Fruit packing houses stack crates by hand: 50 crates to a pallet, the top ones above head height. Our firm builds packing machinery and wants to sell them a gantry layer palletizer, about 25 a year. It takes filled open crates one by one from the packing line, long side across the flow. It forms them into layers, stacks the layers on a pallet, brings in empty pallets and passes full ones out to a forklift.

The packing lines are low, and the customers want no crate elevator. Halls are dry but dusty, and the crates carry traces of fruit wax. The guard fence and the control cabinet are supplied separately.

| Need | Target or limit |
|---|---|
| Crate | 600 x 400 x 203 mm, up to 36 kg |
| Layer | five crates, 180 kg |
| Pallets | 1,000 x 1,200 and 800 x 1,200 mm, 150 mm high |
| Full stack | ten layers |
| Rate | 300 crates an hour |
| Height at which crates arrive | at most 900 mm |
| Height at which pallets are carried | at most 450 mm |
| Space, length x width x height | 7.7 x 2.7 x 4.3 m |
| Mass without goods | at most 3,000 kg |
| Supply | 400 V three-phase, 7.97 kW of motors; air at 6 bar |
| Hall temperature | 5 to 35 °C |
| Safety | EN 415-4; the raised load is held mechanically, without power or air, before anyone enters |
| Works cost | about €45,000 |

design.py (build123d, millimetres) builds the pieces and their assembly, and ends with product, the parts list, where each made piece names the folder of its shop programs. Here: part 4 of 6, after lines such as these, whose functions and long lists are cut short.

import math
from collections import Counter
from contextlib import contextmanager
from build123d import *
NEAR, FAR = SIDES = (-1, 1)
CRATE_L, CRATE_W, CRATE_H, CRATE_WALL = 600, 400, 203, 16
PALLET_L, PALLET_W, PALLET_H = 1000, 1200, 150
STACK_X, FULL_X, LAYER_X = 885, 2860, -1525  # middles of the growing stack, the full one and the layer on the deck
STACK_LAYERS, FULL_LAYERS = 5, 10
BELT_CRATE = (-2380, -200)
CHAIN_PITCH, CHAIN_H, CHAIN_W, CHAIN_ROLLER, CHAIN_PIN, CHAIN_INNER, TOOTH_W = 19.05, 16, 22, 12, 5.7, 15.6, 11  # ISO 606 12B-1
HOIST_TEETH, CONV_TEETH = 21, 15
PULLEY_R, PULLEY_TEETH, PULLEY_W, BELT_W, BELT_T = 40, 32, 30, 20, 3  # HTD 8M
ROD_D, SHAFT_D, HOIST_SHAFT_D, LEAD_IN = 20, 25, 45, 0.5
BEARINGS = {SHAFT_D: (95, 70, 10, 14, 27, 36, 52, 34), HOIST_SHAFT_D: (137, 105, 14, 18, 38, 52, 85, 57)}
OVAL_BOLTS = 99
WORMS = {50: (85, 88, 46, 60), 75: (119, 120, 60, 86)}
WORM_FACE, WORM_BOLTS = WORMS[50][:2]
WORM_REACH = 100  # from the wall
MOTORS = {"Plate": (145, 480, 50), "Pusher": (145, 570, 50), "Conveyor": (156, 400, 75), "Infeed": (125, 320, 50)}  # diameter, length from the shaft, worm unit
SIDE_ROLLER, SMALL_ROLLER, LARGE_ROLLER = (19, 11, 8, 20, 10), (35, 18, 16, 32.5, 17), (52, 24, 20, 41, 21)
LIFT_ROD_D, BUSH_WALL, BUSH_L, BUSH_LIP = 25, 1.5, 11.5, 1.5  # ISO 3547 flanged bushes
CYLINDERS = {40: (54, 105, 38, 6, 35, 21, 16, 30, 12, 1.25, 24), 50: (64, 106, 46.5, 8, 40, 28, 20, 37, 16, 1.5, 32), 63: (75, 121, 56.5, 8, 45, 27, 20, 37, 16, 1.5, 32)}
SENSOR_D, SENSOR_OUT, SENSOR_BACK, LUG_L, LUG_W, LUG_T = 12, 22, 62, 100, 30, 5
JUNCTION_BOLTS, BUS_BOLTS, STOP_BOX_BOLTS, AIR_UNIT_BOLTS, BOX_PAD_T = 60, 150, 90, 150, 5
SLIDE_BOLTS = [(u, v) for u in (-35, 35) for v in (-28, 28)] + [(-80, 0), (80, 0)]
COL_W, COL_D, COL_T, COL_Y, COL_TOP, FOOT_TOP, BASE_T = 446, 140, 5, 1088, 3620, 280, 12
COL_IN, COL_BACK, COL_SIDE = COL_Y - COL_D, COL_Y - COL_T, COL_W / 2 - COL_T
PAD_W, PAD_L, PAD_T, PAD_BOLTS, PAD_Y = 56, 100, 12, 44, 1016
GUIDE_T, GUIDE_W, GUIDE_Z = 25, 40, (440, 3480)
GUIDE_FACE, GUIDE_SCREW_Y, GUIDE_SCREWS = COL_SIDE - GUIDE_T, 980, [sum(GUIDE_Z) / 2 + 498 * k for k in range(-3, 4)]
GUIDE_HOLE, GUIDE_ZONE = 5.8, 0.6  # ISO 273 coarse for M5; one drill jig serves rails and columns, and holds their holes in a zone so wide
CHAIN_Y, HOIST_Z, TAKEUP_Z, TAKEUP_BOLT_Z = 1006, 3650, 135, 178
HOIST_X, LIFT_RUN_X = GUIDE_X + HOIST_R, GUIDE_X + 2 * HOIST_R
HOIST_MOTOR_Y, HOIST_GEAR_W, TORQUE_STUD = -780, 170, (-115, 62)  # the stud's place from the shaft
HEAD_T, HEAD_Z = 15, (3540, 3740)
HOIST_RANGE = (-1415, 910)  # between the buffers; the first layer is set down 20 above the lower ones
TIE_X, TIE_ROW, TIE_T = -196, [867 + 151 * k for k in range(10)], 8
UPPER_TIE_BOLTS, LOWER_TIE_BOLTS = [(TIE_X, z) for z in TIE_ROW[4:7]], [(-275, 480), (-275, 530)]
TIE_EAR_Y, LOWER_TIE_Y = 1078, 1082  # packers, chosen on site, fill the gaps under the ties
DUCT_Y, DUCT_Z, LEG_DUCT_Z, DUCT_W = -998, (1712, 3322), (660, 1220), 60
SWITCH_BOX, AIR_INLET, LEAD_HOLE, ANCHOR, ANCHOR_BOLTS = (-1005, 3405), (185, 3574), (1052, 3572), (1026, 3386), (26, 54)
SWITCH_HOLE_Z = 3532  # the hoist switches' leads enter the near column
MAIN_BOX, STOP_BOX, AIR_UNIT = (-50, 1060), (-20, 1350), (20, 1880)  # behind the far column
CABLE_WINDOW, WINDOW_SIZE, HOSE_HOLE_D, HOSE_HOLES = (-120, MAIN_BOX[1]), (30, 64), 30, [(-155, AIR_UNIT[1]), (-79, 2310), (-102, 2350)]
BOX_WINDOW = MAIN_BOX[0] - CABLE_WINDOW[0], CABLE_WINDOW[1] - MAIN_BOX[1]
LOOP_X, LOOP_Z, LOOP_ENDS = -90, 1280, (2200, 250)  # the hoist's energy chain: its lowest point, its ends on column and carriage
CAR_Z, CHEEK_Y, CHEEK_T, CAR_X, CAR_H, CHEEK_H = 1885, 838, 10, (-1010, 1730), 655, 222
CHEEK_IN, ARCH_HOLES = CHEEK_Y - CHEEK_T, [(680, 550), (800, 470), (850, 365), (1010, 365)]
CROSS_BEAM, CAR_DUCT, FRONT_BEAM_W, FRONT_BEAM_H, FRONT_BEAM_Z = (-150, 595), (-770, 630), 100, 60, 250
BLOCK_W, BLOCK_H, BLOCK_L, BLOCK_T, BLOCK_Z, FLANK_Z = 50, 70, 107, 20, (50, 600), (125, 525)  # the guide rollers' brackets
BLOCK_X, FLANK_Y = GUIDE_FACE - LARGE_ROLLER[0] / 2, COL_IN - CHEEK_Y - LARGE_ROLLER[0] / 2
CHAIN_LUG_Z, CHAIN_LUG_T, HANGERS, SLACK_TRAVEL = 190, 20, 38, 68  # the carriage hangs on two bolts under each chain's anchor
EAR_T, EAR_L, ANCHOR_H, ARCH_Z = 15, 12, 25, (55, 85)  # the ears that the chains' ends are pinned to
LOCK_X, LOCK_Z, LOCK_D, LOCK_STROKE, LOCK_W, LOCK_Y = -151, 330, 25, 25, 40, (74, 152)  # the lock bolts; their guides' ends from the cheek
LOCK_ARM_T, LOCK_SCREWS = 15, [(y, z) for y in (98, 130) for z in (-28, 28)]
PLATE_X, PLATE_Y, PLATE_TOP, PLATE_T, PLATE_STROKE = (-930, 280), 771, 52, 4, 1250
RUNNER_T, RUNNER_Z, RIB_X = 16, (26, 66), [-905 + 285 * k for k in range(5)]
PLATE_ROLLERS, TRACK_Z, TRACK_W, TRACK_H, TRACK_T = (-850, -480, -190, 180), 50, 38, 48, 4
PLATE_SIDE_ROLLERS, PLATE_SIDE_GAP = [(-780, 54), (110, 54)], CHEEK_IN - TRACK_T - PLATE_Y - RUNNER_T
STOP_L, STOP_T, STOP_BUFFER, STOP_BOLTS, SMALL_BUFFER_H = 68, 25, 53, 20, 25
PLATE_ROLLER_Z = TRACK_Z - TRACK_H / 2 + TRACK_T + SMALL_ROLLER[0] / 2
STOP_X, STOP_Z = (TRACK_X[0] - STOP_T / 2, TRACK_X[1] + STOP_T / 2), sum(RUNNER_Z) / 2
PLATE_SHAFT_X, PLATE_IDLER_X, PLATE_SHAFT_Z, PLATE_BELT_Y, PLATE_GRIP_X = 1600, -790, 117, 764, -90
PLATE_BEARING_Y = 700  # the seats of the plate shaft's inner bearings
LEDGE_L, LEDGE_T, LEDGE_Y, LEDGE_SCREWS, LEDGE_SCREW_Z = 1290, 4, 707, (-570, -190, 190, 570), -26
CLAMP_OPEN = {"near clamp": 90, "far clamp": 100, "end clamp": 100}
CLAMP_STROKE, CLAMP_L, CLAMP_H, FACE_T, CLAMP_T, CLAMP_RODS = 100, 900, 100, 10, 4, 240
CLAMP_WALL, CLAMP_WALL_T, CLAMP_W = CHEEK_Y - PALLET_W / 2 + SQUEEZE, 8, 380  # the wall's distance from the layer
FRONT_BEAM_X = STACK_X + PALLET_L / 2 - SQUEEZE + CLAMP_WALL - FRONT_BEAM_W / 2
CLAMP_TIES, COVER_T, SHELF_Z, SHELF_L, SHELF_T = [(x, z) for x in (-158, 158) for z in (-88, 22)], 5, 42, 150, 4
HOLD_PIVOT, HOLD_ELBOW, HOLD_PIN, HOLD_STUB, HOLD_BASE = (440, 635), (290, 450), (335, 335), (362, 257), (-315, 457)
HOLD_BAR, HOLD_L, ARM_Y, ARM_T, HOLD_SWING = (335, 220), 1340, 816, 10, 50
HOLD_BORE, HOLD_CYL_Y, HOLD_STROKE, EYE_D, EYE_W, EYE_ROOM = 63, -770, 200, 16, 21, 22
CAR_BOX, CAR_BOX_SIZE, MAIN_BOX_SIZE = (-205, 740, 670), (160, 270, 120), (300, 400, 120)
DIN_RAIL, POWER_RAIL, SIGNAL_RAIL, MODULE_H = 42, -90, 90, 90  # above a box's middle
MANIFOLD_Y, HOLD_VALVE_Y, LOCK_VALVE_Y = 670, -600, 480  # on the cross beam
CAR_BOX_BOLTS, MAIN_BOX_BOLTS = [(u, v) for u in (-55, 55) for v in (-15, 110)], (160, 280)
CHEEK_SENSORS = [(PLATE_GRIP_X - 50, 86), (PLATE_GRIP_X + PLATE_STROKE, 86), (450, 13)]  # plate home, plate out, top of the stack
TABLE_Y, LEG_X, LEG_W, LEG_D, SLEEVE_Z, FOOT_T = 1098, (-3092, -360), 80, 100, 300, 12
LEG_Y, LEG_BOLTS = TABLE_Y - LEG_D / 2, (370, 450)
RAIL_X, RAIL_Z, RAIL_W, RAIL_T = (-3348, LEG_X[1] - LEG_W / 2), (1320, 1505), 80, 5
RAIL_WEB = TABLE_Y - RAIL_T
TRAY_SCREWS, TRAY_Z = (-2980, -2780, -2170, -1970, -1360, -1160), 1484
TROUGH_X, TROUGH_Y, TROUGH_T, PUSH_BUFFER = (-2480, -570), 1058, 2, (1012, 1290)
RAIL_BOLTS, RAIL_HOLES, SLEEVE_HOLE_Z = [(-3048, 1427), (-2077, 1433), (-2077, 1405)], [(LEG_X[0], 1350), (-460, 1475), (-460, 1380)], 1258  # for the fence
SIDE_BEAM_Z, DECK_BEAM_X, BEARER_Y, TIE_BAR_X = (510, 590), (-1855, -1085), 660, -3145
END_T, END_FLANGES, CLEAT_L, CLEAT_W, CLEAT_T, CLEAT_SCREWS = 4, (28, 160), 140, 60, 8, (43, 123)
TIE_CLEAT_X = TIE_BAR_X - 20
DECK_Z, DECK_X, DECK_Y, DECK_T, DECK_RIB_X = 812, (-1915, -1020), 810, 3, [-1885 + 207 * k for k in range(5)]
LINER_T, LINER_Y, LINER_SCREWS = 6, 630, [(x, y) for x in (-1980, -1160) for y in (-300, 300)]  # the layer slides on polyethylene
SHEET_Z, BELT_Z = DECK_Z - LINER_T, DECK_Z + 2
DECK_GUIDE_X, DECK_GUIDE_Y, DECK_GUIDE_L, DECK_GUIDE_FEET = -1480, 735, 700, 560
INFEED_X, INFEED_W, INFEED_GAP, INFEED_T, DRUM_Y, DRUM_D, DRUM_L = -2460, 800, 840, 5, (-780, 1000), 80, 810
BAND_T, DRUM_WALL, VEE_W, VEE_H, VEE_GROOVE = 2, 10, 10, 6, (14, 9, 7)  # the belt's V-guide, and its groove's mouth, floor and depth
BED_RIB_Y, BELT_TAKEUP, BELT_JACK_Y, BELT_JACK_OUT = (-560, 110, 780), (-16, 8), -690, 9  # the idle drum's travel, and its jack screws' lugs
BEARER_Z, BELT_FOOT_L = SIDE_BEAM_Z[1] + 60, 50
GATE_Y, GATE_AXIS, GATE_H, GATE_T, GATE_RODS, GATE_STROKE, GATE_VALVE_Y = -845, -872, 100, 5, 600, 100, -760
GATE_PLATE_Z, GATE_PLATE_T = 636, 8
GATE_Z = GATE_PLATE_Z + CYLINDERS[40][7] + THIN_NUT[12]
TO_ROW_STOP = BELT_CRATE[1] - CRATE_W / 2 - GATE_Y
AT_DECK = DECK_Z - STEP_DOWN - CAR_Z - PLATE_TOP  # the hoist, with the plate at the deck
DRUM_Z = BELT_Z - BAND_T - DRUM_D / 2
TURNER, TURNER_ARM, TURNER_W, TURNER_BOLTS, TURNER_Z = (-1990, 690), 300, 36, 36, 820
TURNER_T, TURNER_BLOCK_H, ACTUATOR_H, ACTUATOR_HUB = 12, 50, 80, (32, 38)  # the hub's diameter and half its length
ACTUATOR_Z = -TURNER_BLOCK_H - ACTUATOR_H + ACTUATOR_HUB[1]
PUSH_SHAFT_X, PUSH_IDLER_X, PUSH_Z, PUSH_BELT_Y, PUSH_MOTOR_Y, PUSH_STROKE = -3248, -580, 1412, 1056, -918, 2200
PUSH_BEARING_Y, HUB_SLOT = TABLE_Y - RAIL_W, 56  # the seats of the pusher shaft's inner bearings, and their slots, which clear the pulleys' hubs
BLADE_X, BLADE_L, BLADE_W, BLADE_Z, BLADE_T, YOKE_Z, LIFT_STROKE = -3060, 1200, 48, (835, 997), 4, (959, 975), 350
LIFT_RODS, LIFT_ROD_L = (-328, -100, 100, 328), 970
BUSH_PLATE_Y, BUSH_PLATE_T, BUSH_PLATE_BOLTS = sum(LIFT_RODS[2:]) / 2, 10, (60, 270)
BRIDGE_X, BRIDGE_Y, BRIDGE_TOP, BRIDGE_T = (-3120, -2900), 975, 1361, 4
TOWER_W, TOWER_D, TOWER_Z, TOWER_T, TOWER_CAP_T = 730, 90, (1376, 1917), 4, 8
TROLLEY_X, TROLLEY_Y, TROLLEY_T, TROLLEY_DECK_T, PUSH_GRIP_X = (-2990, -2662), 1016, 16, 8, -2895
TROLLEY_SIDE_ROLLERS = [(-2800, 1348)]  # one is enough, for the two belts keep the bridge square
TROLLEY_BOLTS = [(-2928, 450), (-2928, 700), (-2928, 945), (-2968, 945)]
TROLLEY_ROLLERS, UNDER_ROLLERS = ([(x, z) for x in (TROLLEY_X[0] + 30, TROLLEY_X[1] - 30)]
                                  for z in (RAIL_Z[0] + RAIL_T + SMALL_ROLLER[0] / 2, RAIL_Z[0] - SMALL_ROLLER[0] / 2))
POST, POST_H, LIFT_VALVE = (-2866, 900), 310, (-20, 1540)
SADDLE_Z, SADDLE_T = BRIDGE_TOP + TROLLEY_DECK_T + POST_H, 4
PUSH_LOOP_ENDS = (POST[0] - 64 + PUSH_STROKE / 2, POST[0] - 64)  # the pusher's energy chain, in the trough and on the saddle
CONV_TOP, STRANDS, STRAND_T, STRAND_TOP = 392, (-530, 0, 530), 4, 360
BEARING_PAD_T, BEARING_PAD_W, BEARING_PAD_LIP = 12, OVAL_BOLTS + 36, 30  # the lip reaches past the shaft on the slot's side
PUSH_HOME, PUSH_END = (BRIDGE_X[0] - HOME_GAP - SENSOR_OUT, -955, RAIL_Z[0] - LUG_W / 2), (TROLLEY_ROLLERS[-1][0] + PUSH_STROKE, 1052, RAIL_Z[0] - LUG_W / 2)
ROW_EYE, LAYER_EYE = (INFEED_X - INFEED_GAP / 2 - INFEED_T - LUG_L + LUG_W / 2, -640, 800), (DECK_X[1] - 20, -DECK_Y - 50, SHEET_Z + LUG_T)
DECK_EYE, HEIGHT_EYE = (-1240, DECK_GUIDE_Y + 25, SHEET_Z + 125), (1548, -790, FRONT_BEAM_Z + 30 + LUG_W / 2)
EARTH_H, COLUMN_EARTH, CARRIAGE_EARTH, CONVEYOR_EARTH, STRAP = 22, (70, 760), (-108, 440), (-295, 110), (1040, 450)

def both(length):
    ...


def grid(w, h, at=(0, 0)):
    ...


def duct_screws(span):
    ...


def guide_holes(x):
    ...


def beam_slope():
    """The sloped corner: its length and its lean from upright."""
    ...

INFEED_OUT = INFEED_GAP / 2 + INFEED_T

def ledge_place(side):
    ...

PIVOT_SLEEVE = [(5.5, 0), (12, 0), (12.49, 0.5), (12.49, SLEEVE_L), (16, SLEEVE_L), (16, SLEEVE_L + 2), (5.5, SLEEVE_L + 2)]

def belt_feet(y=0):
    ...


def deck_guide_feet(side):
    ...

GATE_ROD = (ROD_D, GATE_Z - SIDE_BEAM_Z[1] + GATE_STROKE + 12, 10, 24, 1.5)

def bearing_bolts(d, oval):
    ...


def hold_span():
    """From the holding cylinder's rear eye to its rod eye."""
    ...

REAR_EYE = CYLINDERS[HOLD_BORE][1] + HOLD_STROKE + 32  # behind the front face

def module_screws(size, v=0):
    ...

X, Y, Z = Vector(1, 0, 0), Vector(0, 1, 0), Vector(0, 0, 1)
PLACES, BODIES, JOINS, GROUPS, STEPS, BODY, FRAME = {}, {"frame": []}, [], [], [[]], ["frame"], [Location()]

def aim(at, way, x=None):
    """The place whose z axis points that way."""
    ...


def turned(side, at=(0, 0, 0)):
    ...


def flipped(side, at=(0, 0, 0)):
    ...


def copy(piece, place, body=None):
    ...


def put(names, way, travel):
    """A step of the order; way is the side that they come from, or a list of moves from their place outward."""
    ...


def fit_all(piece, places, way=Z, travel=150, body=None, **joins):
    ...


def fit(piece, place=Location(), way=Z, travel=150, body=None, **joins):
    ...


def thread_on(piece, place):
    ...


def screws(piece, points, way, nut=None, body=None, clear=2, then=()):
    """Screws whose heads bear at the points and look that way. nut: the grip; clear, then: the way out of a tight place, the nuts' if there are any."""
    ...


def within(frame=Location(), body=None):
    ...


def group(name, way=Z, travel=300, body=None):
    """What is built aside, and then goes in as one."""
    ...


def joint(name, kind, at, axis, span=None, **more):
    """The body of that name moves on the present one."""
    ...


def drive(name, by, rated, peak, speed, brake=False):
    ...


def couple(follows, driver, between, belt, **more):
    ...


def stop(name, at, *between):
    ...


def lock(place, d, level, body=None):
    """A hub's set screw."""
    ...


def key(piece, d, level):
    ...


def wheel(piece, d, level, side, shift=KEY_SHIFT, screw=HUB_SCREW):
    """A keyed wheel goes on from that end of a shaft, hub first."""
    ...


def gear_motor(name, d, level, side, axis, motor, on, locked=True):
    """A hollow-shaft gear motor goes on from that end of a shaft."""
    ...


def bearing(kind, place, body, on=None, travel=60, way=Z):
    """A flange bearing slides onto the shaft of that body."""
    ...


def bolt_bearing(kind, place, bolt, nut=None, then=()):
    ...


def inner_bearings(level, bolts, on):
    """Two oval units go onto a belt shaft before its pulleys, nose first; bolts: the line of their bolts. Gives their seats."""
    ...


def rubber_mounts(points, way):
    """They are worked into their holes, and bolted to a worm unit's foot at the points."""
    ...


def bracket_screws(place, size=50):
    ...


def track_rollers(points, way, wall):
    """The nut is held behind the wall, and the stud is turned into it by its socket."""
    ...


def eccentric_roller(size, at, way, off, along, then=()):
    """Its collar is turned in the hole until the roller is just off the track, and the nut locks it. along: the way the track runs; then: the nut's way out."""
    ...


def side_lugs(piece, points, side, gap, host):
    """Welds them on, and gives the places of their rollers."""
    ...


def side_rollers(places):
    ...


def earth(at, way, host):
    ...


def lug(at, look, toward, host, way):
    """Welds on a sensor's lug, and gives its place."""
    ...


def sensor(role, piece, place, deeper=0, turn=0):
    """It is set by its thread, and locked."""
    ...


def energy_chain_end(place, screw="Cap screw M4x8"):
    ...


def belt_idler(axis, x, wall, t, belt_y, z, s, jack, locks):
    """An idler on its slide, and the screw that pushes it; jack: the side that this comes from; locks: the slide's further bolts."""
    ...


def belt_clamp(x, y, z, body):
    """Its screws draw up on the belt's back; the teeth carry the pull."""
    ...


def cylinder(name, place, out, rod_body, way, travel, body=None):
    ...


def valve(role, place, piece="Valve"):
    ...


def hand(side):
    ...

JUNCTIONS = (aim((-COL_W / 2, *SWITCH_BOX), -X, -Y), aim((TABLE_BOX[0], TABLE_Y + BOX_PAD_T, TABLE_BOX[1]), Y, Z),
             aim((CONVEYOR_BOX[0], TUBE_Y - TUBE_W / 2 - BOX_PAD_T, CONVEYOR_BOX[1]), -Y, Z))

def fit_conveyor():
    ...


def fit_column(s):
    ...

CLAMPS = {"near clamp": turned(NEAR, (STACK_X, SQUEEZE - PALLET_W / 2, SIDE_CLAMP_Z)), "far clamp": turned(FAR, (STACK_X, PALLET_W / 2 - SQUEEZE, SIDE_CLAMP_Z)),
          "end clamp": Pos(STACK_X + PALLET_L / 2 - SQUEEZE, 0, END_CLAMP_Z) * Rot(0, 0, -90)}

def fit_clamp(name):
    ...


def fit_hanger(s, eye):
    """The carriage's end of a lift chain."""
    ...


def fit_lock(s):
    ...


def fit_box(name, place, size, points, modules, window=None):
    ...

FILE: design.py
def fit_carriage():
    bracket = aim((PLATE_SHAFT_X, CHEEK_Y, PLATE_SHAFT_Z), Y, -X)
    blocks = lambda s: [aim((u * BLOCK_X, s * CHEEK_Y, z), Z * -v, X * (-v * s)) for u in SIDES for v, z in zip(SIDES, BLOCK_Z)]
    flank, slack = BLOCK_X + BLOCK_W / 2, {}
    with group("carriage frame"):
        beams = [fit("Cross beam", Pos(CROSS_BEAM[0], 0, CROSS_BEAM[1])), fit("Rear bar", Pos(CAR_X[0] + 25, 0, 12.5)),
                 fit("Front beam", Pos(FRONT_BEAM_X, 0, FRONT_BEAM_Z))]
        fit_all("Plate shaft hanger", [Pos(PLATE_SHAFT_X, y, PLATE_SHAFT_Z) for y in both(2 * PLATE_BEARING_Y + BEARING_PAD_T)], -Z, weld=beams[2:])
        cheeks = {s: fit("Cheek", Pos(0, s * (CHEEK_Y - CHEEK_T / 2), 0), Y * s, weld=beams) for s in SIDES}
        bars = {s: fit("Cheek stiffener", Pos(0, s * (CHEEK_Y - CHEEK_T / 2), TRACK_Z), Y * s, weld=[cheeks[s]]) for s in SIDES}
        for s, cheek in cheeks.items():
            fit("Plate track", aim((0, s * CHEEK_IN, TRACK_Z), Y * -s, X), Y * -s, weld=[cheek, bars[s]])
            fit(hand(s).title() + " guide ledge", ledge_place(s), Y * -s, weld=[cheek])
            own = fit_all("Roller rib", blocks(s), Y * s, weld=[cheek])
            fit("Guide cover", turned(s, (-flank - 4, s * CHEEK_Y, 0)), Y * s, weld=[cheek, *own[:2]])
            arm = fit("Chain arm", turned(s, (flank - BLOCK_T / 2, s * CHEEK_Y, 0)), Y * s, weld=[cheek, *own[2:]])
            for place, rib in zip(blocks(s), own):
                fit("Roller block", place, Y * s, weld=[rib])
            fork = fit("Chain lug", flipped(s, (LIFT_RUN_X, s * CHAIN_Y, CHAIN_LUG_Z - CHAIN_LUG_T / 2)), Y * s, weld=[cheek, arm])
            slack[s] = lug((LIFT_RUN_X - HANGERS / 2, s * (CHAIN_Y - EAR_T / 2 - 4 - SENSOR_OUT), CHAIN_LUG_Z + LUG_L - LUG_W / 2), Y * s, -Z, fork, Z)
            fit("Lock arm", turned(s, (LOCK_X - (LOCK_W + LOCK_ARM_T) / 2, s * CHEEK_Y, LOCK_Z)), Y * s, weld=[cheek])
        for place, hosts in zip(CLAMPS.values(), [(cheeks[s], bars[s]) for s in SIDES] + [beams[2:]]):
            with within(place):
                fit("Clamp wall", Pos(0, CLAMP_WALL, 0), Y, weld=hosts)
                wall = f"Clamp wall-{len(PLACES['Clamp wall'])}"
                fit_all("Clamp tie", [aim((u, CLAMP_WALL + CLAMP_WALL_T, v), Y) for u, v in CLAMP_TIES], Y, weld=[wall])
        fit("Base post", aim((HOLD_BASE[0], -CHEEK_IN, HOLD_BASE[1]), Y), Y, weld=[cheeks[NEAR]])
        earth((CARRIAGE_EARTH[0], CHEEK_Y, CARRIAGE_EARTH[1]), Y, cheeks[FAR])
        eye = lug(HEIGHT_EYE, Y - X, X + Y, beams[2], Z)  # looks across the top of the layer
        fit("Box bracket", Pos(CAR_BOX), -X, weld=beams[:1])
        fit("Plate motor bracket", bracket, Y, weld=[cheeks[FAR]])
    for role, piece, (x, z) in zip(("plate home", "plate out", "stack top"), ("Proximity switch", "Proximity switch", "Photocell"), CHEEK_SENSORS):
        sensor(role, piece, aim((x, CHEEK_IN, z), -Y, X), 16)
    sensor("layer height", "Photocell", eye)
    with group("plate", -X, 1400, "plate"):
        sheet, studs = fit("Layer plate", Pos(0, 0, PLATE_TOP)), []
        ribs = fit_all("Plate rib", [Pos(x, 0, PLATE_TOP - PLATE_T - 10) for x in RIB_X], -Z, weld=[sheet])
        for s in SIDES:
            runner = fit("Plate runner", Pos(0, s * (PLATE_Y + RUNNER_T / 2), 0), Y * s, weld=[sheet, *ribs])
            fit("Belt seat", Pos(PLATE_GRIP_X, s * PLATE_BELT_Y, RUNNER_Z[1]), weld=[runner])
            studs += side_lugs("Runner lug", [(x, s * (PLATE_Y + RUNNER_T), z) for x, z in PLATE_SIDE_ROLLERS], s, PLATE_SIDE_GAP, runner)
        side_rollers(studs)
        for s in SIDES:
            track_rollers([(x, s * (PLATE_Y + RUNNER_T), PLATE_ROLLER_Z) for x in PLATE_ROLLERS], Y * s, RUNNER_T)
    for name, place in CLAMPS.items():
        with within(place):
            fit_clamp(name)
    with group("plate shaft", -Z, 300, "plate shaft"), within(axis := aim((PLATE_SHAFT_X, 0, PLATE_SHAFT_Z), Y, Z)):
        fit("Plate shaft")
        seats = inner_bearings(PLATE_BEARING_Y, Y, "hoist")
        pulleys = [wheel("Drive pulley", SHAFT_D, s * PLATE_BELT_Y, s) for s in SIDES]
    for s in SIDES:
        for x, way, end in zip(STOP_X, (X, -X), (0, PLATE_STROKE)):
            with group(f"{hand(s)} plate stop at {end}", Y * -s if end else -X, 100):
                fit("Track stop", turned(s, (x, s * CHEEK_IN, STOP_Z)))
                buffer = fit("Small buffer", aim(Vector(x, s * (CHEEK_IN - STOP_BUFFER), STOP_Z) + way * (STOP_T / 2), way), way, 30)
            screws("Bolt M8x25", [(u, s * CHEEK_Y, v) for u, v in grid(0, STOP_BOLTS, (x, STOP_Z))], Y * s)
            if s == FAR:
                stop("plate", end, runner, buffer)
        with within(ledge_place(s) * Pos(0, 0, LEDGE_SCREW_Z)):
            fit("Crate guide", way=-Y)
            screws("Sunk screw M6x20", [(x, -FACE_T, 0) for x in LEDGE_SCREWS], -Y, FACE_T + 4, then=[Z * -60, Y * -100])
    for s in SIDES:
        bearing("Square", place := aim((PLATE_SHAFT_X, s * CHEEK_Y, PLATE_SHAFT_Z), Y * s, X * s), "plate shaft")
        bolt_bearing("Square", place, "Bolt M10x25")
    for seat in seats:
        bolt_bearing("Black", axis * seat, "Bolt M10x25")
    with within(axis, "plate shaft"):
        motor = gear_motor("Plate", SHAFT_D, CHEEK_Y + WORM_REACH, FAR, Z, -Y, "hoist")
    bracket_screws(bracket)
    joint("plate", "slide", (0, 0, PLATE_ROLLER_Z), X, (0, PLATE_STROKE))
    joint("plate shaft", "hinge", (PLATE_SHAFT_X, 0, PLATE_SHAFT_Z), Y)
    drive("plate", motor, 1000, 1800, 600, True)
    for s, pulley in zip(SIDES, pulleys):
        idler = belt_idler("Plate", PLATE_IDLER_X, CHEEK_IN, CHEEK_T, PLATE_BELT_Y, PLATE_SHAFT_Z, s, 1, SLIDE_BOLTS[-2:])
        belt = thread_on("Plate belt", Pos(0, s * PLATE_BELT_Y, PLATE_SHAFT_Z))
        clamp = belt_clamp(PLATE_GRIP_X, s * PLATE_BELT_Y, PLATE_SHAFT_Z, "plate")
        if s == NEAR:
            couple("plate shaft", "plate", (pulley, clamp), belt, ratio=-360 / (8 * PULLEY_TEETH))
        couple(hand(s) + " plate idler", "plate shaft", (idler, pulley), belt)
    for role, piece, y in (("holding valve", "Valve", HOLD_VALVE_Y), ("lock valve", "Lock valve", LOCK_VALVE_Y), ("manifold", "Air manifold", MANIFOLD_Y)):
        valve(role, aim((CROSS_BEAM[0] + 50, y, CROSS_BEAM[1]), X, Y), piece)
    fit_holding_bar()
    for s in SIDES:
        for u in SIDES:
            for z in BLOCK_Z:
                eccentric_roller(LARGE_ROLLER, (u * BLOCK_X, s * (CHEEK_Y + BLOCK_L), z), Y * s, X * -u, Z, [X * -u * 100, Y * s * 200])
        for z in FLANK_Z:
            eccentric_roller(LARGE_ROLLER, (flank, s * (CHEEK_Y + FLANK_Y), z), X, Y * -s, Z, [X * -20, Y * s * 200])
        fit_hanger(s, slack[s])
        fit_lock(s)
    energy_chain_end(aim((LOOP_X, CHEEK_Y, LOOP_ENDS[1]), Y, -Z))
    fit_box("Carriage box", aim(CAR_BOX, -X, -Y), CAR_BOX_SIZE, CAR_BOX_BOLTS, {"Remote IO": DIN_RAIL})
    fit_duct("Carriage duct", Pos(CROSS_BEAM[0], 0, CROSS_BEAM[1] + 40), CAR_DUCT)


def fit_duct(name, place, span):
    with within(place):
        fit(name, travel=60)
        screws("Cap screw M4x8", [(0, v, 2) for v in duct_screws(span)], Z, clear=DUCT_W)


def fit_holding_bar():
    at = lambda p, y: Vector(p[0], y, p[1])
    with group("holding bar", Z, 600, "holding bar"):
        bar = fit("Holding bar", Pos(at(HOLD_BAR, 0)))
        arms = {}
        for s in SIDES:
            stub = fit("Holding stub", Pos(at(HOLD_STUB, s * (ARM_Y + HOLD_L / 2 - 60) / 2)), Y * s, weld=[bar])
            arms[s] = fit("Holding arm", Pos(0, s * (ARM_Y + ARM_T / 2), 0), Y * s, weld=[stub])
        fit("Arm post", aim(at(HOLD_PIN, -ARM_Y), Y), Y, 50, weld=[arms[NEAR]])
        for s in SIDES:
            bearing("Black", place := aim(at(HOLD_PIVOT, s * ARM_Y), Y * -s, Z * s), "hoist")
            bolt_bearing("Black", place, "Bolt M10x25")
    for s in SIDES:
        fit("Pivot sleeve", aim(at(HOLD_PIVOT, s * CHEEK_IN), Y * -s), Y * -s, 60)
        screws("Bolt M10x60", [at(HOLD_PIVOT, s * (CHEEK_IN - PIVOT_SLEEVE[-1][1]))], Y * -s)
    base, way = at(HOLD_BASE, HOLD_CYL_Y), at(tuple(hold_span()), 0).normalized()
    parts = cylinder("Holding", aim(base + way * REAR_EYE, way, Y), HOLD_STROKE, "holding piston", Y, 60, "holding cylinder")
    for eye, body in ((HOLD_BASE, "hoist"), (HOLD_PIN, "holding bar")):
        with group(body + " eye pin", Y, 50, body), within(aim(at(eye, HOLD_CYL_Y - EYE_ROOM / 2), Y)):
            fit("Shoulder screw")
            fit("Eye washer", Pos(0, 0, EYE_ROOM), -Z, 50)
    joint("holding bar", "hinge", at(HOLD_PIVOT, 0), Y, (0, HOLD_SWING))
    joint("holding cylinder", "hinge", base, Y, (-20, 0))
    with within(body="holding cylinder"):
        joint("holding piston", "slide", base, way * 1000, (-HOLD_STROKE, 0))
    drive("holding bar", parts, 125, 585, 40, True)  # no brake, but a pilot check valve


def fit_portal():
    with group("far column"):
        fit_column(FAR)
    joint("hoist", "slide", (0, 0, CAR_Z), Z, HOIST_RANGE)
    with group("carriage", -Y, 300, "hoist"), within(Pos(0, 0, CAR_Z)):
        fit_carriage()
    with group("near column", -Y, 300):
        fit_column(NEAR)
    wall, sprockets = COL_IN - HEAD_T, {}
    with group("hoist shaft", Z, 400, "hoist shaft"), within(aim((HOIST_X, 0, HOIST_Z), Y, Z)):
        fit("Hoist shaft")
        motor = gear_motor("Hoist", HOIST_SHAFT_D, HOIST_MOTOR_Y, NEAR, -Z, -Y, "frame", locked=False)
        for s in SIDES:
            place = aim((0, 0, s * wall), Z * -s, X)
            put([copy("Hoist bearing", place, "frame"), copy("Hoist bearing ring", place)], Z * s, 200)
            lock(place, HOIST_SHAFT_D, BEARINGS[HOIST_SHAFT_D][5] - 4.5)
            sprockets[s] = wheel("Hoist sprocket", HOIST_SHAFT_D, s * CHAIN_Y, s)
    for s in SIDES:
        screws("Bolt M14x35", [(HOIST_X + u, s * (wall - BEARINGS[HOIST_SHAFT_D][3]), HOIST_Z + v) for u, v in bearing_bolts(HOIST_SHAFT_D, False)], Y * -s, clear=250)
        STEPS[-1][-1]["aside"] = {name: [0, 400, 0] for name in motor}  # the gear motor waits further along the shaft, clear of the wrench
    lock(aim((HOIST_X, HOIST_MOTOR_Y, HOIST_Z), -Y, Z), HOIST_SHAFT_D, HOIST_GEAR_W / 2 + 7, "hoist shaft")
    stud = lambda y: (HOIST_X + TORQUE_STUD[0], y, HOIST_Z + TORQUE_STUD[1])
    fit("Torque spacer", aim(stud(-wall), Y))
    screws("Bolt M16x110", [stud(-COL_IN)], -Y)
    joint("hoist shaft", "hinge", (HOIST_X, 0, HOIST_Z), Y)
    drive("hoist", motor, 5650, 11000, 500, True)
    for k, s in enumerate((FAR, NEAR), 1):
        belt = thread_on("Lift chain", Pos(HOIST_X, s * CHAIN_Y, 0))
        if s == FAR:
            couple("hoist shaft", "hoist", (sprockets[s], "Chain anchor-2"), belt, ratio=-360 / (CHAIN_PITCH * HOIST_TEETH))
        couple(hand(s) + " weight", "hoist", (f"Weight jaw-{k}", f"Chain anchor-{3 - k}"), belt, ratio=-1)
        couple(hand(s) + " take-up", "hoist shaft", (f"Takeup sprocket-{k}", sprockets[s]), belt)
    stop("hoist", HOIST_RANGE[0], "Roller rib-5", "Hoist buffer-1")
    stop("hoist", HOIST_RANGE[1], "Roller rib-6", "Hoist buffer-2")
    with group("top beam"):
        beam = fit("Top beam")
        fit_all("Beam pad", [Pos(u, v, COL_TOP) for u, v in grid(2 * COL_SIDE - PAD_W, 2 * PAD_Y)], -Z, weld=[beam])
        for s in SIDES:
            fit("Beam end", turned(s, (0, s * COL_Y, COL_TOP)) * Rot(beam_slope()[1], 0, 0), Y * s, weld=[beam])
    for s in SIDES:
        for x, y in grid(2 * COL_SIDE - PAD_W, PAD_BOLTS, (0, PAD_Y)):  # they come in behind the chain
            fit("Bolt M12x25", aim((x, s * y, COL_TOP - PAD_T), -Z), [Z * -30, Y * s * (COL_BACK - 38 - y), Z * -70, X * (-80 - x), Z * -150, Y * -s * 300])


def fit_table_frame():
    """Gives the places of its sensors."""
    legs, beams, rails = {}, [], {}
    for s in SIDES:
        beams.append(fit("Side beam", Pos(0, s * (TABLE_Y - 30), sum(SIDE_BEAM_Z) / 2)))
        legs[s] = fit("Leg sleeve", turned(s, (LEG_X[0], s * LEG_Y, 0)), -X, weld=beams[-1:])
        inner = fit("Inner leg", Pos(LEG_X[1], s * LEG_Y, 0), X, weld=beams[-1:])
        fit("Leg foot", turned(s, (LEG_X[1], s * LEG_Y, 0)), -Z, weld=[inner])
        earth((LEG_X[1] + LEG_W / 2, s * STRAP[0], STRAP[1]), X, inner)
        for x, way, host in zip(LEG_X, (X, -X), (legs[s], inner)):
            fit("Buffer pad", aim(Vector(x, s * PUSH_BUFFER[0], PUSH_BUFFER[1]) + way * (LEG_W / 2), way, Y), way, weld=[host])
        rails[s] = fit(hand(s).title() + " rail", Pos(0, s * TABLE_Y, 0), weld=[legs[s], inner])
        for piece, y in (("Upper tie", TABLE_Y), ("Lower tie", LOWER_TIE_Y)):
            fit(piece, Pos(0, s * (y + TIE_T / 2), 0), Y * s, weld=[inner])
    fit("Box pad", JUNCTIONS[1], Y, 30, weld=beams[1:])
    fit("Chain trough", Pos(0, TROUGH_Y, RAIL_Z[1]), weld=[rails[FAR]])
    low = fit("Low cross beam", Pos(LEG_X[0], 0, SIDE_BEAM_Z[1] + 40), -X, weld=legs.values())
    cross = fit_all("Deck beam", [Pos(x, 0, SIDE_BEAM_Z[1] + 20) for x in DECK_BEAM_X], weld=beams)
    bearers = fit_all("Belt bearer", [Pos(0, s * BEARER_Y, SIDE_BEAM_Z[1] + 30) for s in SIDES], weld=[low, cross[0]])
    fit_all("Row stop guide", [Pos(INFEED_X + u, GATE_AXIS, 0) for u in both(GATE_RODS)], weld=bearers[:1])
    fit("Row stop plate", Pos(INFEED_X, GATE_AXIS, GATE_PLATE_Z), weld=bearers[:1])
    with group("deck"):
        deck = fit("Deck", Pos(0, 0, SHEET_Z), weld=cross)
        fit_all("Deck rib", [Pos(x, 0, SHEET_Z - DECK_T - 20) for x in DECK_RIB_X], -Z, weld=[deck])
    return [("pusher home", "Home photocell", lug(PUSH_HOME, X, -Y, rails[NEAR], -Z)), ("pusher end", "Proximity switch", lug(PUSH_END, -Y, -X, rails[FAR], -Z), -8),
            ("gap to the carriage", "Side photocell", lug(LAYER_EYE, Z, Y, deck, Z))]


INFEED_BRACKET = aim((INFEED_X - INFEED_OUT, DRUM_Y[1], DRUM_Z), -X, Y)


def fit_infeed():
    """The belt is a unit of its own, built on the bench."""
    bed, drums = BELT_Z - BAND_T, []
    ribs = fit_all("Bed rib", [Pos(INFEED_X, y, bed - 3) for y in BED_RIB_Y])
    for s in SIDES:
        half = fit("Slider bed", Pos(INFEED_X + s * (INFEED_GAP + VEE_GROOVE[0]) / 4, 0, bed), weld=ribs)
        side = fit("Belt side", Pos(INFEED_X + s * (INFEED_GAP + INFEED_T) / 2, 0, 0), X * s, weld=[half, *ribs])
        fit_all("Belt foot", [Pos(x, y, BEARER_Z) for x, y in belt_feet(BEARER_Y) if (x - INFEED_X) * s > 0], -Z, weld=[side])
        fit("Belt jack lug", aim((INFEED_X + s * INFEED_OUT, BELT_JACK_Y, DRUM_Z), Z * s, X * s), X * s, weld=[side])
        if s < 0:
            fit("Motor bracket", INFEED_BRACKET, -X, 30, weld=[side])
            eye = lug(ROW_EYE, Z, X, side, Z)
    bracket = fit("Turner bracket", Pos(*TURNER, TURNER_Z), weld=[side])
    fit("Turner stop", Pos(*TURNER, TURNER_Z), weld=[bracket])
    for name, piece, y in (("idle drum", "Idle drum shaft", DRUM_Y[0]), ("infeed", "Drive drum shaft", DRUM_Y[1])):
        axis, seats = aim((INFEED_X, y, DRUM_Z), X, Z), [aim((0, 0, s * INFEED_OUT), Z * s, Y * s) for s in SIDES]
        with group(name, Z, 200, name), within(axis):
            drums.append(fit("Drum tube", Pos(0, 0, -DRUM_L / 2)))
            discs = [fit("Drum disc", Pos(0, 0, s * (DRUM_L / 2 - 8) - 5), Z * s, weld=drums[-1:]) for s in SIDES]
            fit(piece, way=-Z, travel=1000, weld=discs)
            for seat in seats:
                bearing("Black", seat, name, "frame", 170)
        for seat in seats:
            bolt_bearing("Black", axis * seat, "Bolt M10x30", BEARINGS[SHAFT_D][3] + INFEED_T)
        joint(name, "hinge", (INFEED_X, y, DRUM_Z), X)
    with within(axis, "infeed"):
        motor = gear_motor("Infeed", SHAFT_D, -INFEED_OUT - WORM_REACH, NEAR, Z, Y, "frame")
    bracket_screws(INFEED_BRACKET)
    couple("idle drum", "infeed", drums, thread_on("Infeed belt", Pos(INFEED_X, 0, DRUM_Z)))
    drive("infeed", motor, 29, 55, 550)
    for s in SIDES:
        with group(hand(s) + " belt jack", Y, 45), within(Pos(INFEED_X + s * (INFEED_OUT + BELT_JACK_OUT), 0, DRUM_Z)):
            screws("Bolt M8x70", [(0, DRUM_Y[0] + OVAL_BOLTS / 2 + 15 + 70, 0)], Y)
            fit("Nut M8", aim((0, BELT_JACK_Y + 15, 0), Y), -Y, 50)
    sensor("row's end", "Side photocell", eye)
    with within(Pos(*TURNER, TURNER_Z)):
        fit_turner(bracket)


def fit_turner(bracket):
    for z, way in ((0, Z), (-TURNER_BLOCK_H, -Z)):
        fit("Bush", aim((0, 0, z), way), way, 20, press=[bracket])
    with group("turner", Z, 160, "turner"):
        arm = fit("Turner arm", Pos(0, 0, BUSH_LIP))
        fit("Turner shaft", way=-Z, travel=20, weld=[arm])
        fit("Large buffer", Pos(0, TURNER_ARM, BUSH_LIP + TURNER_T))
    with within(body="turner"):
        key("Long key", ROD_D, ACTUATOR_Z)
    hub = aim((0, 0, ACTUATOR_Z), -Z, X)
    parts = put([copy("Turner actuator", Pos(0, 0, -TURNER_BLOCK_H)), copy("Turner spindle", hub, "turner")], -Z, 100)
    screws("Cap screw M6x90", [(*p, -TURNER_BLOCK_H - ACTUATOR_H) for p in grid(TURNER_BOLTS, TURNER_BOLTS)], -Z)
    lock(hub, ROD_D, ACTUATOR_HUB[1] + 5, "turner")
    joint("turner", "hinge", (0, 0, 0), Z, (0, 90))
    stop("turner", 90, arm, "Turner stop-1")
    drive("turner", parts, 10, 12, 130)


def fit_row_stop():
    with within(Pos(INFEED_X, GATE_AXIS, 0)):
        for k, u in enumerate(both(GATE_RODS), 1):
            for z, way in ((BEARER_Z, Z), (SIDE_BEAM_Z[1], -Z)):
                fit("Bush", aim((u, 0, z), way), way, 20, press=[f"Row stop guide-{k}"])
        parts = cylinder("Row stop", aim((0, 0, GATE_PLATE_Z), Z, X), 0, "row stop", -Z, 100)
        screws("Cap screw M6x20", [(*p, GATE_PLATE_Z + GATE_PLATE_T) for p in grid(*[CYLINDERS[40][2]] * 2)], Z)
        valve("row stop valve", aim((0, GATE_VALVE_Y - GATE_AXIS, GATE_PLATE_Z), -Z, X))
        fit("Thin nut M12x1.25", aim((0, 0, GATE_Z), -Z), Z, 40, "row stop")
        with group("row stop", Z, 220, "row stop"):
            fit("Row stop", Pos(0, 0, GATE_Z))
            fit_all("Row stop rod", [Pos(u, 0, GATE_Z - GATE_ROD[1]) for u in both(GATE_RODS)], -Z)
            screws("Bolt M10x25", [(u, 0, GATE_Z + GATE_T) for u in both(GATE_RODS)], Z)
        fit("Thin nut M12x1.25", Pos(0, 0, GATE_Z + GATE_T), Z, 120, "row stop")
        joint("row stop", "slide", (0, 0, GATE_Z), Z, (0, GATE_STROKE))
    drive("row stop", parts, 630, 754, 150)


def fit_pusher():
    with group("bridge", Z, 700, "pusher"):
        bridge = fit("Bridge", Pos(0, 0, BRIDGE_TOP))
        with within(Pos(BLADE_X, 0, 0)):
            base = fit("Tower base", Pos(0, 0, BRIDGE_TOP), weld=[bridge])
            arches = fit_all("Tower arch", [Pos(u, 0, TOWER_Z[0]) for u in both(TOWER_D - TOWER_T)], weld=[base])
            fit_all("Tower side", [Pos(0, u, TOWER_Z[0]) for u in both(TOWER_W - TOWER_T)], weld=[base, *arches])
            fit("Tower cap", Pos(0, 0, TOWER_Z[1]), weld=arches)
            fit("Tower valve plate", Pos(TOWER_D / 2, 0, 0), X, weld=arches[1:])
            fit_all("Lift bush", [aim((0, y, BRIDGE_TOP), -Z) for y in LIFT_RODS], -Z, 20, press=[base])
            parts = cylinder("Lift", aim((0, 0, TOWER_Z[0]), -Z, -X), LIFT_STROKE, "pusher lift", Z, 1000)
            screws("Bolt M8x30", [(*p, BRIDGE_TOP) for p in grid(*[CYLINDERS[50][2]] * 2)], -Z)
            valve("lift valve", aim((TOWER_D / 2 + TOWER_T, *LIFT_VALVE), X, Y))
            joint("pusher lift", "slide", (0, 0, TOWER_Z[0]), Z, (0, LIFT_STROKE))
            drive("pusher lift", parts, 990, 1178, 300, True)  # no brake, but a pilot check valve
            fit("Thin nut M16x1.5", Pos(0, 0, YOKE_Z[1]), -Z, 30, "pusher lift")
            with group("blade", -Z, 700, "pusher lift"):
                yoke = fit("Blade yoke")
                plates = [fit("Blade plate", Pos(s * (BLADE_W - BLADE_T) / 2, 0, 0), X * s, weld=[yoke]) for s in SIDES]
                fit_all("Blade end", [turned(s, (0, s * BLADE_L / 2, 0)) for s in SIDES], weld=plates)
                fit_all("Lift rod", [aim((0, y, YOKE_Z[1] + LIFT_ROD_L), -Z) for y in LIFT_RODS])
                screws("Bolt M10x30", [(0, y, YOKE_Z[0]) for y in LIFT_RODS], -Z)
            for s in SIDES:
                with within(Pos(0, s * BUSH_PLATE_Y, TOWER_Z[1] + TOWER_CAP_T)):
                    with group(hand(s) + " bush plate", Z, 40):
                        plate = fit("Bush plate")
                        fit_all("Lift bush", [Pos(0, y - BUSH_PLATE_Y, BUSH_PLATE_T) for y in LIFT_RODS[2:]], Z, 20, press=[plate])
                    screws("Bolt M6x20", [(*p, BUSH_PLATE_T) for p in grid(*BUSH_PLATE_BOLTS)], Z)
    for s in SIDES:
        with group(hand(s) + " trolley", [X * 150, Y * -s * 100], body="pusher"):
            deck = fit("Trolley deck", flipped(s, (0, 0, BRIDGE_TOP + TROLLEY_DECK_T / 2)))
            side = fit("Trolley side", Pos(0, s * (TROLLEY_Y - TROLLEY_T / 2), 0), -Z, weld=[deck])
            if s == FAR:
                stem = fit("Cable post", Pos(*POST, BRIDGE_TOP + TROLLEY_DECK_T), weld=[deck])
                fit("Cable saddle", Pos(*POST, SADDLE_Z), weld=[stem])
                energy_chain_end(aim((PUSH_LOOP_ENDS[1], TROUGH_Y, SADDLE_Z + SADDLE_T), Z, -X))
            side_rollers(side_lugs("Trolley lug", [(x, s * TROLLEY_Y, z) for x, z in TROLLEY_SIDE_ROLLERS], s, RAIL_WEB - TROLLEY_Y, side))
            track_rollers([(x, s * TROLLEY_Y, z) for x, z in TROLLEY_ROLLERS], Y * s, TROLLEY_T)
            for x, z in UNDER_ROLLERS:
                eccentric_roller(SMALL_ROLLER, (x, s * TROLLEY_Y, z), Y * s, -Z, X, [Z * -100])
        screws("Bolt M10x25", [(x, s * y, BRIDGE_TOP + TROLLEY_DECK_T) for x, y in TROLLEY_BOLTS], Z, TROLLEY_DECK_T + BRIDGE_T, "pusher")
    return side

def fit_table():
    with group("table frame"):
        sensors = fit_table_frame()
    for s in SIDES:
        with group(hand(s) + " lower leg", -Z, 250):
            insert = fit("Leg insert", turned(s, (LEG_X[0], s * (LEG_Y - 1), 0)))
            fit("Leg foot", turned(s, (LEG_X[0], s * LEG_Y, 0)), -Z, weld=[insert])
            fit("Leg nut bar", turned(s, (LEG_X[0], s * (TABLE_Y - LEG_D + 9), 0)), Z, 200, weld=[insert])
        screws("Bolt M10x20", [(LEG_X[0], s * (TABLE_Y - LEG_D), z) for z in LEG_BOLTS], Y * -s)
        with group(hand(s) + " deck guide"):
            guide = fit("Deck guide", middle := Pos(DECK_GUIDE_X, s * DECK_GUIDE_Y, SHEET_Z + 37))
            fit_all("Deck guide foot", [Pos(*p, SHEET_Z) for p in deck_guide_feet(s)], -Z, weld=[guide])
            if s == FAR:
                sensor("layer on the deck", "Photocell", lug(DECK_EYE, -Y, -Z, guide, Y))
            for u in SIDES:
                fit("Tube plug", middle * aim((u * DECK_GUIDE_L / 2, 0, 0), X * u, Y), X * u, press=[guide])
        screws("Bolt M8x12", [(*p, SHEET_Z - DECK_T) for p in deck_guide_feet(s)], -Z)
        buffers = [fit("Large buffer", aim(Vector(x, s * PUSH_BUFFER[0], PUSH_BUFFER[1]) + way * (LEG_W / 2 + 12), way), way, 50) for x, way in zip(LEG_X, (X, -X))]
        fit("Cable tray", turned(-s, (sum(TRAY_SCREWS) / len(TRAY_SCREWS), s * RAIL_WEB, TRAY_Z - 20)), Y * -s)
        screws("Bolt M6x16", [(x, s * TABLE_Y, TRAY_Z) for x in TRAY_SCREWS], Y * s, RAIL_T + 4, clear=150)
        fit_duct("Leg duct", aim((LEG_X[1] - LEG_W / 2, s * LEG_Y, 0), -X, -Y), LEG_DUCT_Z)
        screws("Bolt M6x12", [(x, s * TABLE_Y, z) for x, z in RAIL_BOLTS], Y * s)
        fit("Leg plug", Pos(LEG_X[1], s * LEG_Y, RAIL_Z[1]), press=[f"Inner leg-{1 + (s == FAR)}"])
        for k, x in enumerate(DECK_BEAM_X, 1):
            fit("Beam plug", aim((x, s * (TABLE_Y - 20), SIDE_BEAM_Z[1] + 20), Y * s, X), Y * s, press=[f"Deck beam-{k}"])
    energy_chain_end(aim((PUSH_LOOP_ENDS[0], TROUGH_Y, RAIL_Z[1] + TROUGH_T), Z, -X), "Cap screw M4x12")
    with group("infeed unit", [Z * 300, Y * -130, Z * 700]):
        fit_infeed()
    screws("Bolt M8x16", [(*p, BEARER_Z - 3) for p in belt_feet(BEARER_Y)], -Z, clear=80)
    fit_row_stop()
    fit("Deck liner", Pos(0, 0, DECK_Z))
    screws("Sunk screw M6x20", [(*p, DECK_Z) for p in LINER_SCREWS], Z, LINER_T + DECK_T)
    for one in sensors:
        sensor(*one)
    joint("pusher", "slide", (BLADE_X, 0, BRIDGE_TOP), X, (0, PUSH_STROKE), after={"hoist": AT_DECK})  # it runs onto the plate only when that lies at the deck
    trolley = fit_pusher()
    for end, buffer in zip((0, PUSH_STROKE), buffers):
        stop("pusher", end, trolley, buffer)
    cleat_y, inside = both(2 * (TABLE_Y - RAIL_W) + CLEAT_W), RAIL_T + CLEAT_T / 2
    with group("tie bar", -X, 350):
        bar = fit("Tie bar", Pos(TIE_BAR_X, 0, RAIL_Z[1] - RAIL_T - 15))
        fit_all("Rail cleat", [Pos(TIE_CLEAT_X, y, RAIL_Z[1] - inside) for y in cleat_y], X, weld=[bar])
    with group("pusher shaft", -X, 300, "pusher shaft"), within(axis := aim((PUSH_SHAFT_X, 0, PUSH_Z), Y, Z)):
        fit("Pusher shaft")
        motor = gear_motor("Pusher", SHAFT_D, PUSH_MOTOR_Y, NEAR, -Z, X, "frame")
        seats = inner_bearings(PUSH_BEARING_Y, X, "frame")
        pulleys = [wheel("Drive pulley", SHAFT_D, s * PUSH_BELT_Y, s) for s in SIDES]
    joint("pusher shaft", "hinge", (PUSH_SHAFT_X, 0, PUSH_Z), Y)
    drive("pusher", motor, 1100, 2000, 400, True)  # a full layer asks 620 N
    for s, pulley in zip(SIDES, pulleys):
        bearing("Square", place := aim((PUSH_SHAFT_X, s * TABLE_Y, PUSH_Z), Y * s, X * s), "pusher shaft")
        fit_all("Nut M10", [place * aim((*p, -RAIL_T), -Z) for p in bearing_bolts(SHAFT_D, False)], -X)
        bolt_bearing("Square", place, "Bolt M10x30")
        idler = belt_idler("Pusher", PUSH_IDLER_X, RAIL_WEB, RAIL_T, PUSH_BELT_Y, PUSH_Z, s, -1, SLIDE_BOLTS)
        belt = thread_on("Pusher belt", Pos(0, s * PUSH_BELT_Y, PUSH_Z))
        clamp = belt_clamp(PUSH_GRIP_X, s * PUSH_BELT_Y, PUSH_Z, "pusher")
        if s == NEAR:
            couple("pusher shaft", "pusher", (pulley, clamp), belt, ratio=-360 / (8 * PULLEY_TEETH))
        couple(hand(s) + " pusher idler", "pusher shaft", (idler, pulley), belt)
    with group("end beam", -X):
        beam = fit("End beam", Pos(RAIL_X[0], 0, 0))
        fit("Motor pad", Pos(RAIL_X[0], PUSH_MOTOR_Y, PUSH_Z), X, weld=[beam])
        for s, y in zip(SIDES, cleat_y):
            cleats = fit_all("Rail cleat", [Pos(RAIL_X[0], y, z) for z in (RAIL_Z[0] + inside, RAIL_Z[1] - inside)], X, weld=[beam])
            fit("Pusher shaft web", aim((PUSH_SHAFT_X, s * (PUSH_BEARING_Y + BEARING_PAD_T / 2), PUSH_Z), -X, Z), Y * -s, 50, weld=[beam, *cleats])
    for x, z, way in ((TIE_CLEAT_X, RAIL_Z[1], Z), (RAIL_X[0], RAIL_Z[1], Z), (RAIL_X[0], RAIL_Z[0], -Z)):
        screws("Bolt M8x16", [(x + u, y, z) for u in CLEAT_SCREWS for y in cleat_y], way)
    for s, seat in zip(SIDES, seats):
        bolt_bearing("Black", axis * seat, "Bolt M10x25", then=[Y * 60, X * s * 200])
    rubber_mounts([(PUSH_SHAFT_X - WORM_FACE, *p) for p in grid(0, WORM_BOLTS, (PUSH_MOTOR_Y, PUSH_Z))], -X)


def fit_services():
    behind = lambda p: aim((p[0], COL_Y, p[1]), Y, -X)
    fit_box("Terminal box", behind(MAIN_BOX), MAIN_BOX_SIZE, grid(*MAIN_BOX_BOLTS), {"Terminal strip": POWER_RAIL, "Signal strip": SIGNAL_RAIL}, BOX_WINDOW)
    fit_duct("Column duct", aim((-COL_W / 2, DUCT_Y, 0), -X, -Y), DUCT_Z)
    for piece, place, points in [("Stop button", behind(STOP_BOX), grid(0, STOP_BOX_BOLTS)), ("Air unit", behind(AIR_UNIT), grid(AIR_UNIT_BOLTS, 0)),
                                 ("Junction box", JUNCTIONS[0], grid(0, JUNCTION_BOLTS)), *[("Bus module", place, grid(0, BUS_BOLTS)) for place in JUNCTIONS[1:]]]:
        with within(place):
            fit(piece, travel=50)
            screws("Cap screw M4x8", [(*p, 4) for p in points], Z)
    for p in HOSE_HOLES:
        fit("Grommet", behind(p), Y, 20)
    for way, z in ((-X, LEAD_HOLE[1]), (X, SWITCH_HOLE_Z)):
        fit("Grommet", aim(Vector(0, -LEAD_HOLE[0], z) + way * (COL_W / 2), way, Z), way, 20)
    fit("Air inlet", aim((AIR_INLET[0], -COL_Y, AIR_INLET[1]), -Y, X), -Y, 20)
    fit("Thin nut M12x1", aim((AIR_INLET[0], -COL_BACK, AIR_INLET[1]), Y), [Y * 30, Z * -70, X * -265, Z * -150, Y * 300])


def set_crate(place, under=(), way=Z, travel=5):
    crate = fit("Crate", place, way, travel, rests=under)
    fit("Cartons", place, Z, travel, rests=[crate])
    return crate


def set_goods():
    """Five crates a layer: three lengthwise, then two across."""
    layer = [Pos((CRATE_L - PALLET_L) / 2, CRATE_W * k, 0) for k in (-1, 0, 1)] + [Pos((PALLET_L - CRATE_W) / 2, y, 0) * Rot(0, 0, 90) for y in both(CRATE_L)]
    for name, x, count, span in (("full pallet", FULL_X, FULL_LAYERS, (0, 180)), ("stack", STACK_X, STACK_LAYERS, (0, 900))):
        joint(name, "slide", (x, 0, CONV_TOP), X, span, loose=True)
        with within(Pos(x, 0, CONV_TOP), name):
            below = [fit("Pallet")] * len(layer)
            for k in range(count):
                below = [set_crate(Pos(0, 0, PALLET_H + k * CRATE_H) * place, [under], travel=210) for place, under in zip(layer, below)]
    for name, at, places, way, span in (("held layer", (STACK_X, 0, CAR_Z + PLATE_TOP), layer, Z, (0, 760)), ("formed layer", (LAYER_X, 0, DECK_Z), layer, X, (0, 1200)),
                                        ("next crate", (*BELT_CRATE, BELT_Z), [Location()], -Y, (0, TO_ROW_STOP))):
        held = {"on": "hoist", "holds_by": ["Clamp face-1", f"Crate-{len(PLACES['Crate']) + 1}"], "after": CLAMP_OPEN, "comes_out": True}
        joint(name, "slide", at, way, span, **(held if name == "held layer" else {"loose": True}))
        with within(Pos(at), name):
            for place in places:
                set_crate(place, travel=210)


def fit_machine():
    with group("conveyor"):
        fit_conveyor()
    fit_portal()
    with group("table", -X, 3000):
        fit_table()
    for s in SIDES:
        for piece, bolt, points, base, y in (("Upper packer", "Bolt M10x35", UPPER_TIE_BOLTS, COL_Y, TABLE_Y), ("Lower packer", "Bolt M10x25", LOWER_TIE_BOLTS, TIE_EAR_Y, LOWER_TIE_Y)):
            fit(piece, Pos(0, s * (base + y) / 2, 0), Z, 400)
            fit_all("Tie washer", [aim((x, s * (y + TIE_T), z), Y * s) for x, z in points], Y * s)
            screws(bolt, [(x, s * (y + TIE_T + 2), z) for x, z in points], Y * s)
    fit_services()
    set_goods()


# The list of pieces

GREY, RED, DARK_RED, GREEN, MOTOR_GREY = "#2b2f34 paint", "#8f1c1e paint", "#5a1213 paint", "#1f9a28 plastic", "#8d9296 paint"
S235, STAINLESS = "mild steel S235", "stainless steel 304"
MADE = [
    (S235, GREY, "Near column, Far column, Near column foot, Far column foot, Base plate, Base cleat, Column doubler, Column stiffener, Lock rack, Tie ear, Tie nut bar, Buffer lug, Head plate, Column pad, Beam pad"),
    (S235, GREY, "Top beam, Beam end, Strip bar, Takeup plate, Takeup axle, Weight slab, Weight filler, Weight shoe, Weight jaw, Cable anchor, Box pad, Sensor lug, Track stop, Plate track"),
    (S235, GREY, "Leg sleeve, Leg insert, Leg nut bar, Inner leg, Leg foot, Near rail, Far rail, Cable tray, End beam, Rail cleat, Pusher shaft web, Motor pad, Tie bar, Side beam, Low cross beam, Deck beam, Belt bearer"),
    (S235, GREY, "Upper tie, Lower tie, Buffer pad, Deck, Deck rib, Deck guide, Deck guide foot, Belt side, Slider bed, Motor bracket, Turner bracket, Turner arm, Turner shaft, Turner stop"),
    (S235, GREY, "Upper packer, Lower packer, Bed rib, Belt foot, Belt jack lug, Row stop, Row stop guide, Row stop plate, Tube flange, Pallet fence, Fence stay"),
    (S235, GREY, "Bridge, Tower base, Tower cap, Tower arch, Tower side, Tower valve plate, Blade yoke, Base tube, Cross tie, Foot bracket, Bearing pad, Conveyor bracket"),
    (S235, GREY, "Infeed side, Stacking side, Outfeed side, Infeed top, Stacking top, Outfeed top, Centring post, Centring plate, Centring pad, Pallet guide, Guide stay, Chain trough, Pusher jack block"),
    (S235, RED, "Cheek, Cross beam, Rear bar, Roller rib, Roller block, Guide cover, Chain arm, Chain lug, Lock arm, Lock guide, Near guide ledge, Far guide ledge, Box bracket, Clamp bar, Push stud, Valve shelf"),
    (S235, RED, "Holding bar, Holding stub, Holding arm, Arm post, Base post, Blade plate, Blade end, Trolley deck, Trolley side, Trolley lug, Cable post, Cable saddle"),
    (S235, DARK_RED, "Front beam, Plate shaft hanger, Cheek stiffener, Clamp wall, Clamp tie, Clamp cover, Plate motor bracket, Idler slide, Plate jack block"),
    (S235, "zinc steel", "Torque spacer, Plate idler spacer, Pusher idler spacer, Drum tube, Drum disc, Drive drum shaft, Idle drum shaft, Chain anchor, Bush plate"),
    ("steel C45", "steel", "Hoist shaft, Plate shaft, Pusher shaft, Conveyor shaft"),
    ("alloy steel 42CrMo4", "#45484c steel", "Guide rail, Lock bolt"),
    (STAINLESS, "#3a3634 polished stainless steel", "Layer plate, Plate rib, Plate runner, Runner lug, Belt seat"),
    (STAINLESS, "stainless steel", "Clamp rod, Pivot sleeve"),
    (STAINLESS, "#45484c stainless steel", "Lift rod, Row stop rod"),
    ("HDPE", GREEN, "Infeed wear strip, Stacking wear strip, Outfeed wear strip"),
    ("HDPE", "#4f8f1e plastic", "Left weight strip, Right weight strip"),
    ("HDPE", "#7d858c plastic", "Crate guide"),
    ("HDPE", "#2b2f34 plastic", "Deck liner"),
    ("rubber NBR", "#7d858c rubber", "Clamp face"),
]
SAME_SHAPE = {"Plate motor bracket": "Motor bracket", "Plate jack block": "Jack block", "Pusher jack block": "Jack block"}
PITCH = {4: 0.7, 5: 0.8, 6: 1, 8: 1.25, 10: 1.5, 12: 1.75, 16: 2}
STANDARDS = {"Bolt": "ISO4017", "Cap screw": "ISO4762", "Sunk screw": "ISO10642", "Set screw": "ISO4026", "Nut": "ISO4032", "Thin nut": "ISO4035"}


def thread(d, start, end, male=False, pitch=None):
    return {"male": male, "d": d, "pitch": pitch or PITCH[d], "from": list(start), "to": list(end)}


def stud(d, start, end, pitch=None):
    return [thread(d, (0, 0, start), (0, 0, end), True, pitch)]


def hub_thread(d, outside, level):
    return [thread(6, (-outside / 2, 0, level), (-d / 2, 0, level))]


def bought(name, material, finish, grams, threads=(), **more):
    return {"bought": name, "material": material, "finish": finish, "grams": grams, **({"threads": list(threads)} if threads else {}), **more}


def worm_unit(name, rating, finish, grams):
    face, bolts, hub, *_ = WORMS[size := MOTORS[name][2]]
    unit = f"worm gear motor 400 V {rating}, size {size}, hollow shaft 25, thermal protector, IP55"
    return {name + " motor": bought(unit, "aluminium", finish, grams, [thread(8, (x, face, 0), (x, face - 18, 0)) for x in both(bolts)]),
            name + " motor hub": bought(unit, "steel", "steel", 600, hub_thread(SHAFT_D, 40, hub + 5))}


def bearing_unit(kind, name, d, finish, grams):
    return {kind + " bearing": bought(name, "cast iron", finish, grams),
            kind + " bearing ring": bought(name, "bearing steel 100Cr6", "bright steel", grams // 8, hub_thread(d, BEARINGS[d][7], BEARINGS[d][5] - 4.5))}


def cylinder_unit(name, bore, stroke, grams, extra="", eye=False, finish="anodised aluminium"):
    _, _, spacing, screw, _, _, _, shoulder, d, pitch, length = CYLINDERS[bore]
    unit = f"ISO 15552 air cylinder {bore} x {stroke}, cushioned, with two reed switches, 6 bar{extra}"
    return {name + " cylinder": bought(unit, "aluminium", finish, grams, [thread(screw, (*p, 0), (*p, -18)) for p in grid(spacing, spacing) if not eye]),
            name + " piston": bought(unit, "chromed steel C45", "chrome", grams // 2, [] if eye else stud(d, shoulder, shoulder + length, pitch))}


def box_unit(name, size, rails, grams):
    w, h, d = size
    unit = f"enclosure {w} x {h} x {d}, with lid gasket, DIN rail and cable glands"
    threads = [thread(4, (*p, d - 12), (*p, d - 28)) for p in grid(w - 18, h - 18)] + [thread(4, (*p, 10), (*p, 2)) for v in rails for p in module_screws(size, v)]
    return {name: bought(unit, "aluminium", "#9b9d98 paint", grams, threads), name + " lid": bought("lid for " + unit, "aluminium", "#9b9d98 paint", grams // 3)}


def tolerances():
    """The rows of holes that the guide rails' drill jig places."""
    placed = lambda points: {"features": [{"at": list(p), "position": GUIDE_ZONE} for p in points]}
    flanges = lambda side: [(x, side * (GUIDE_SCREW_Y - COL_Y), z) for x in both(COL_W - COL_T) for z in GUIDE_SCREWS]
    return {"Guide rail": placed(guide_holes(-GUIDE_T / 2)), "Near column": placed(flanges(NEAR)), "Far column": placed(flanges(FAR))}
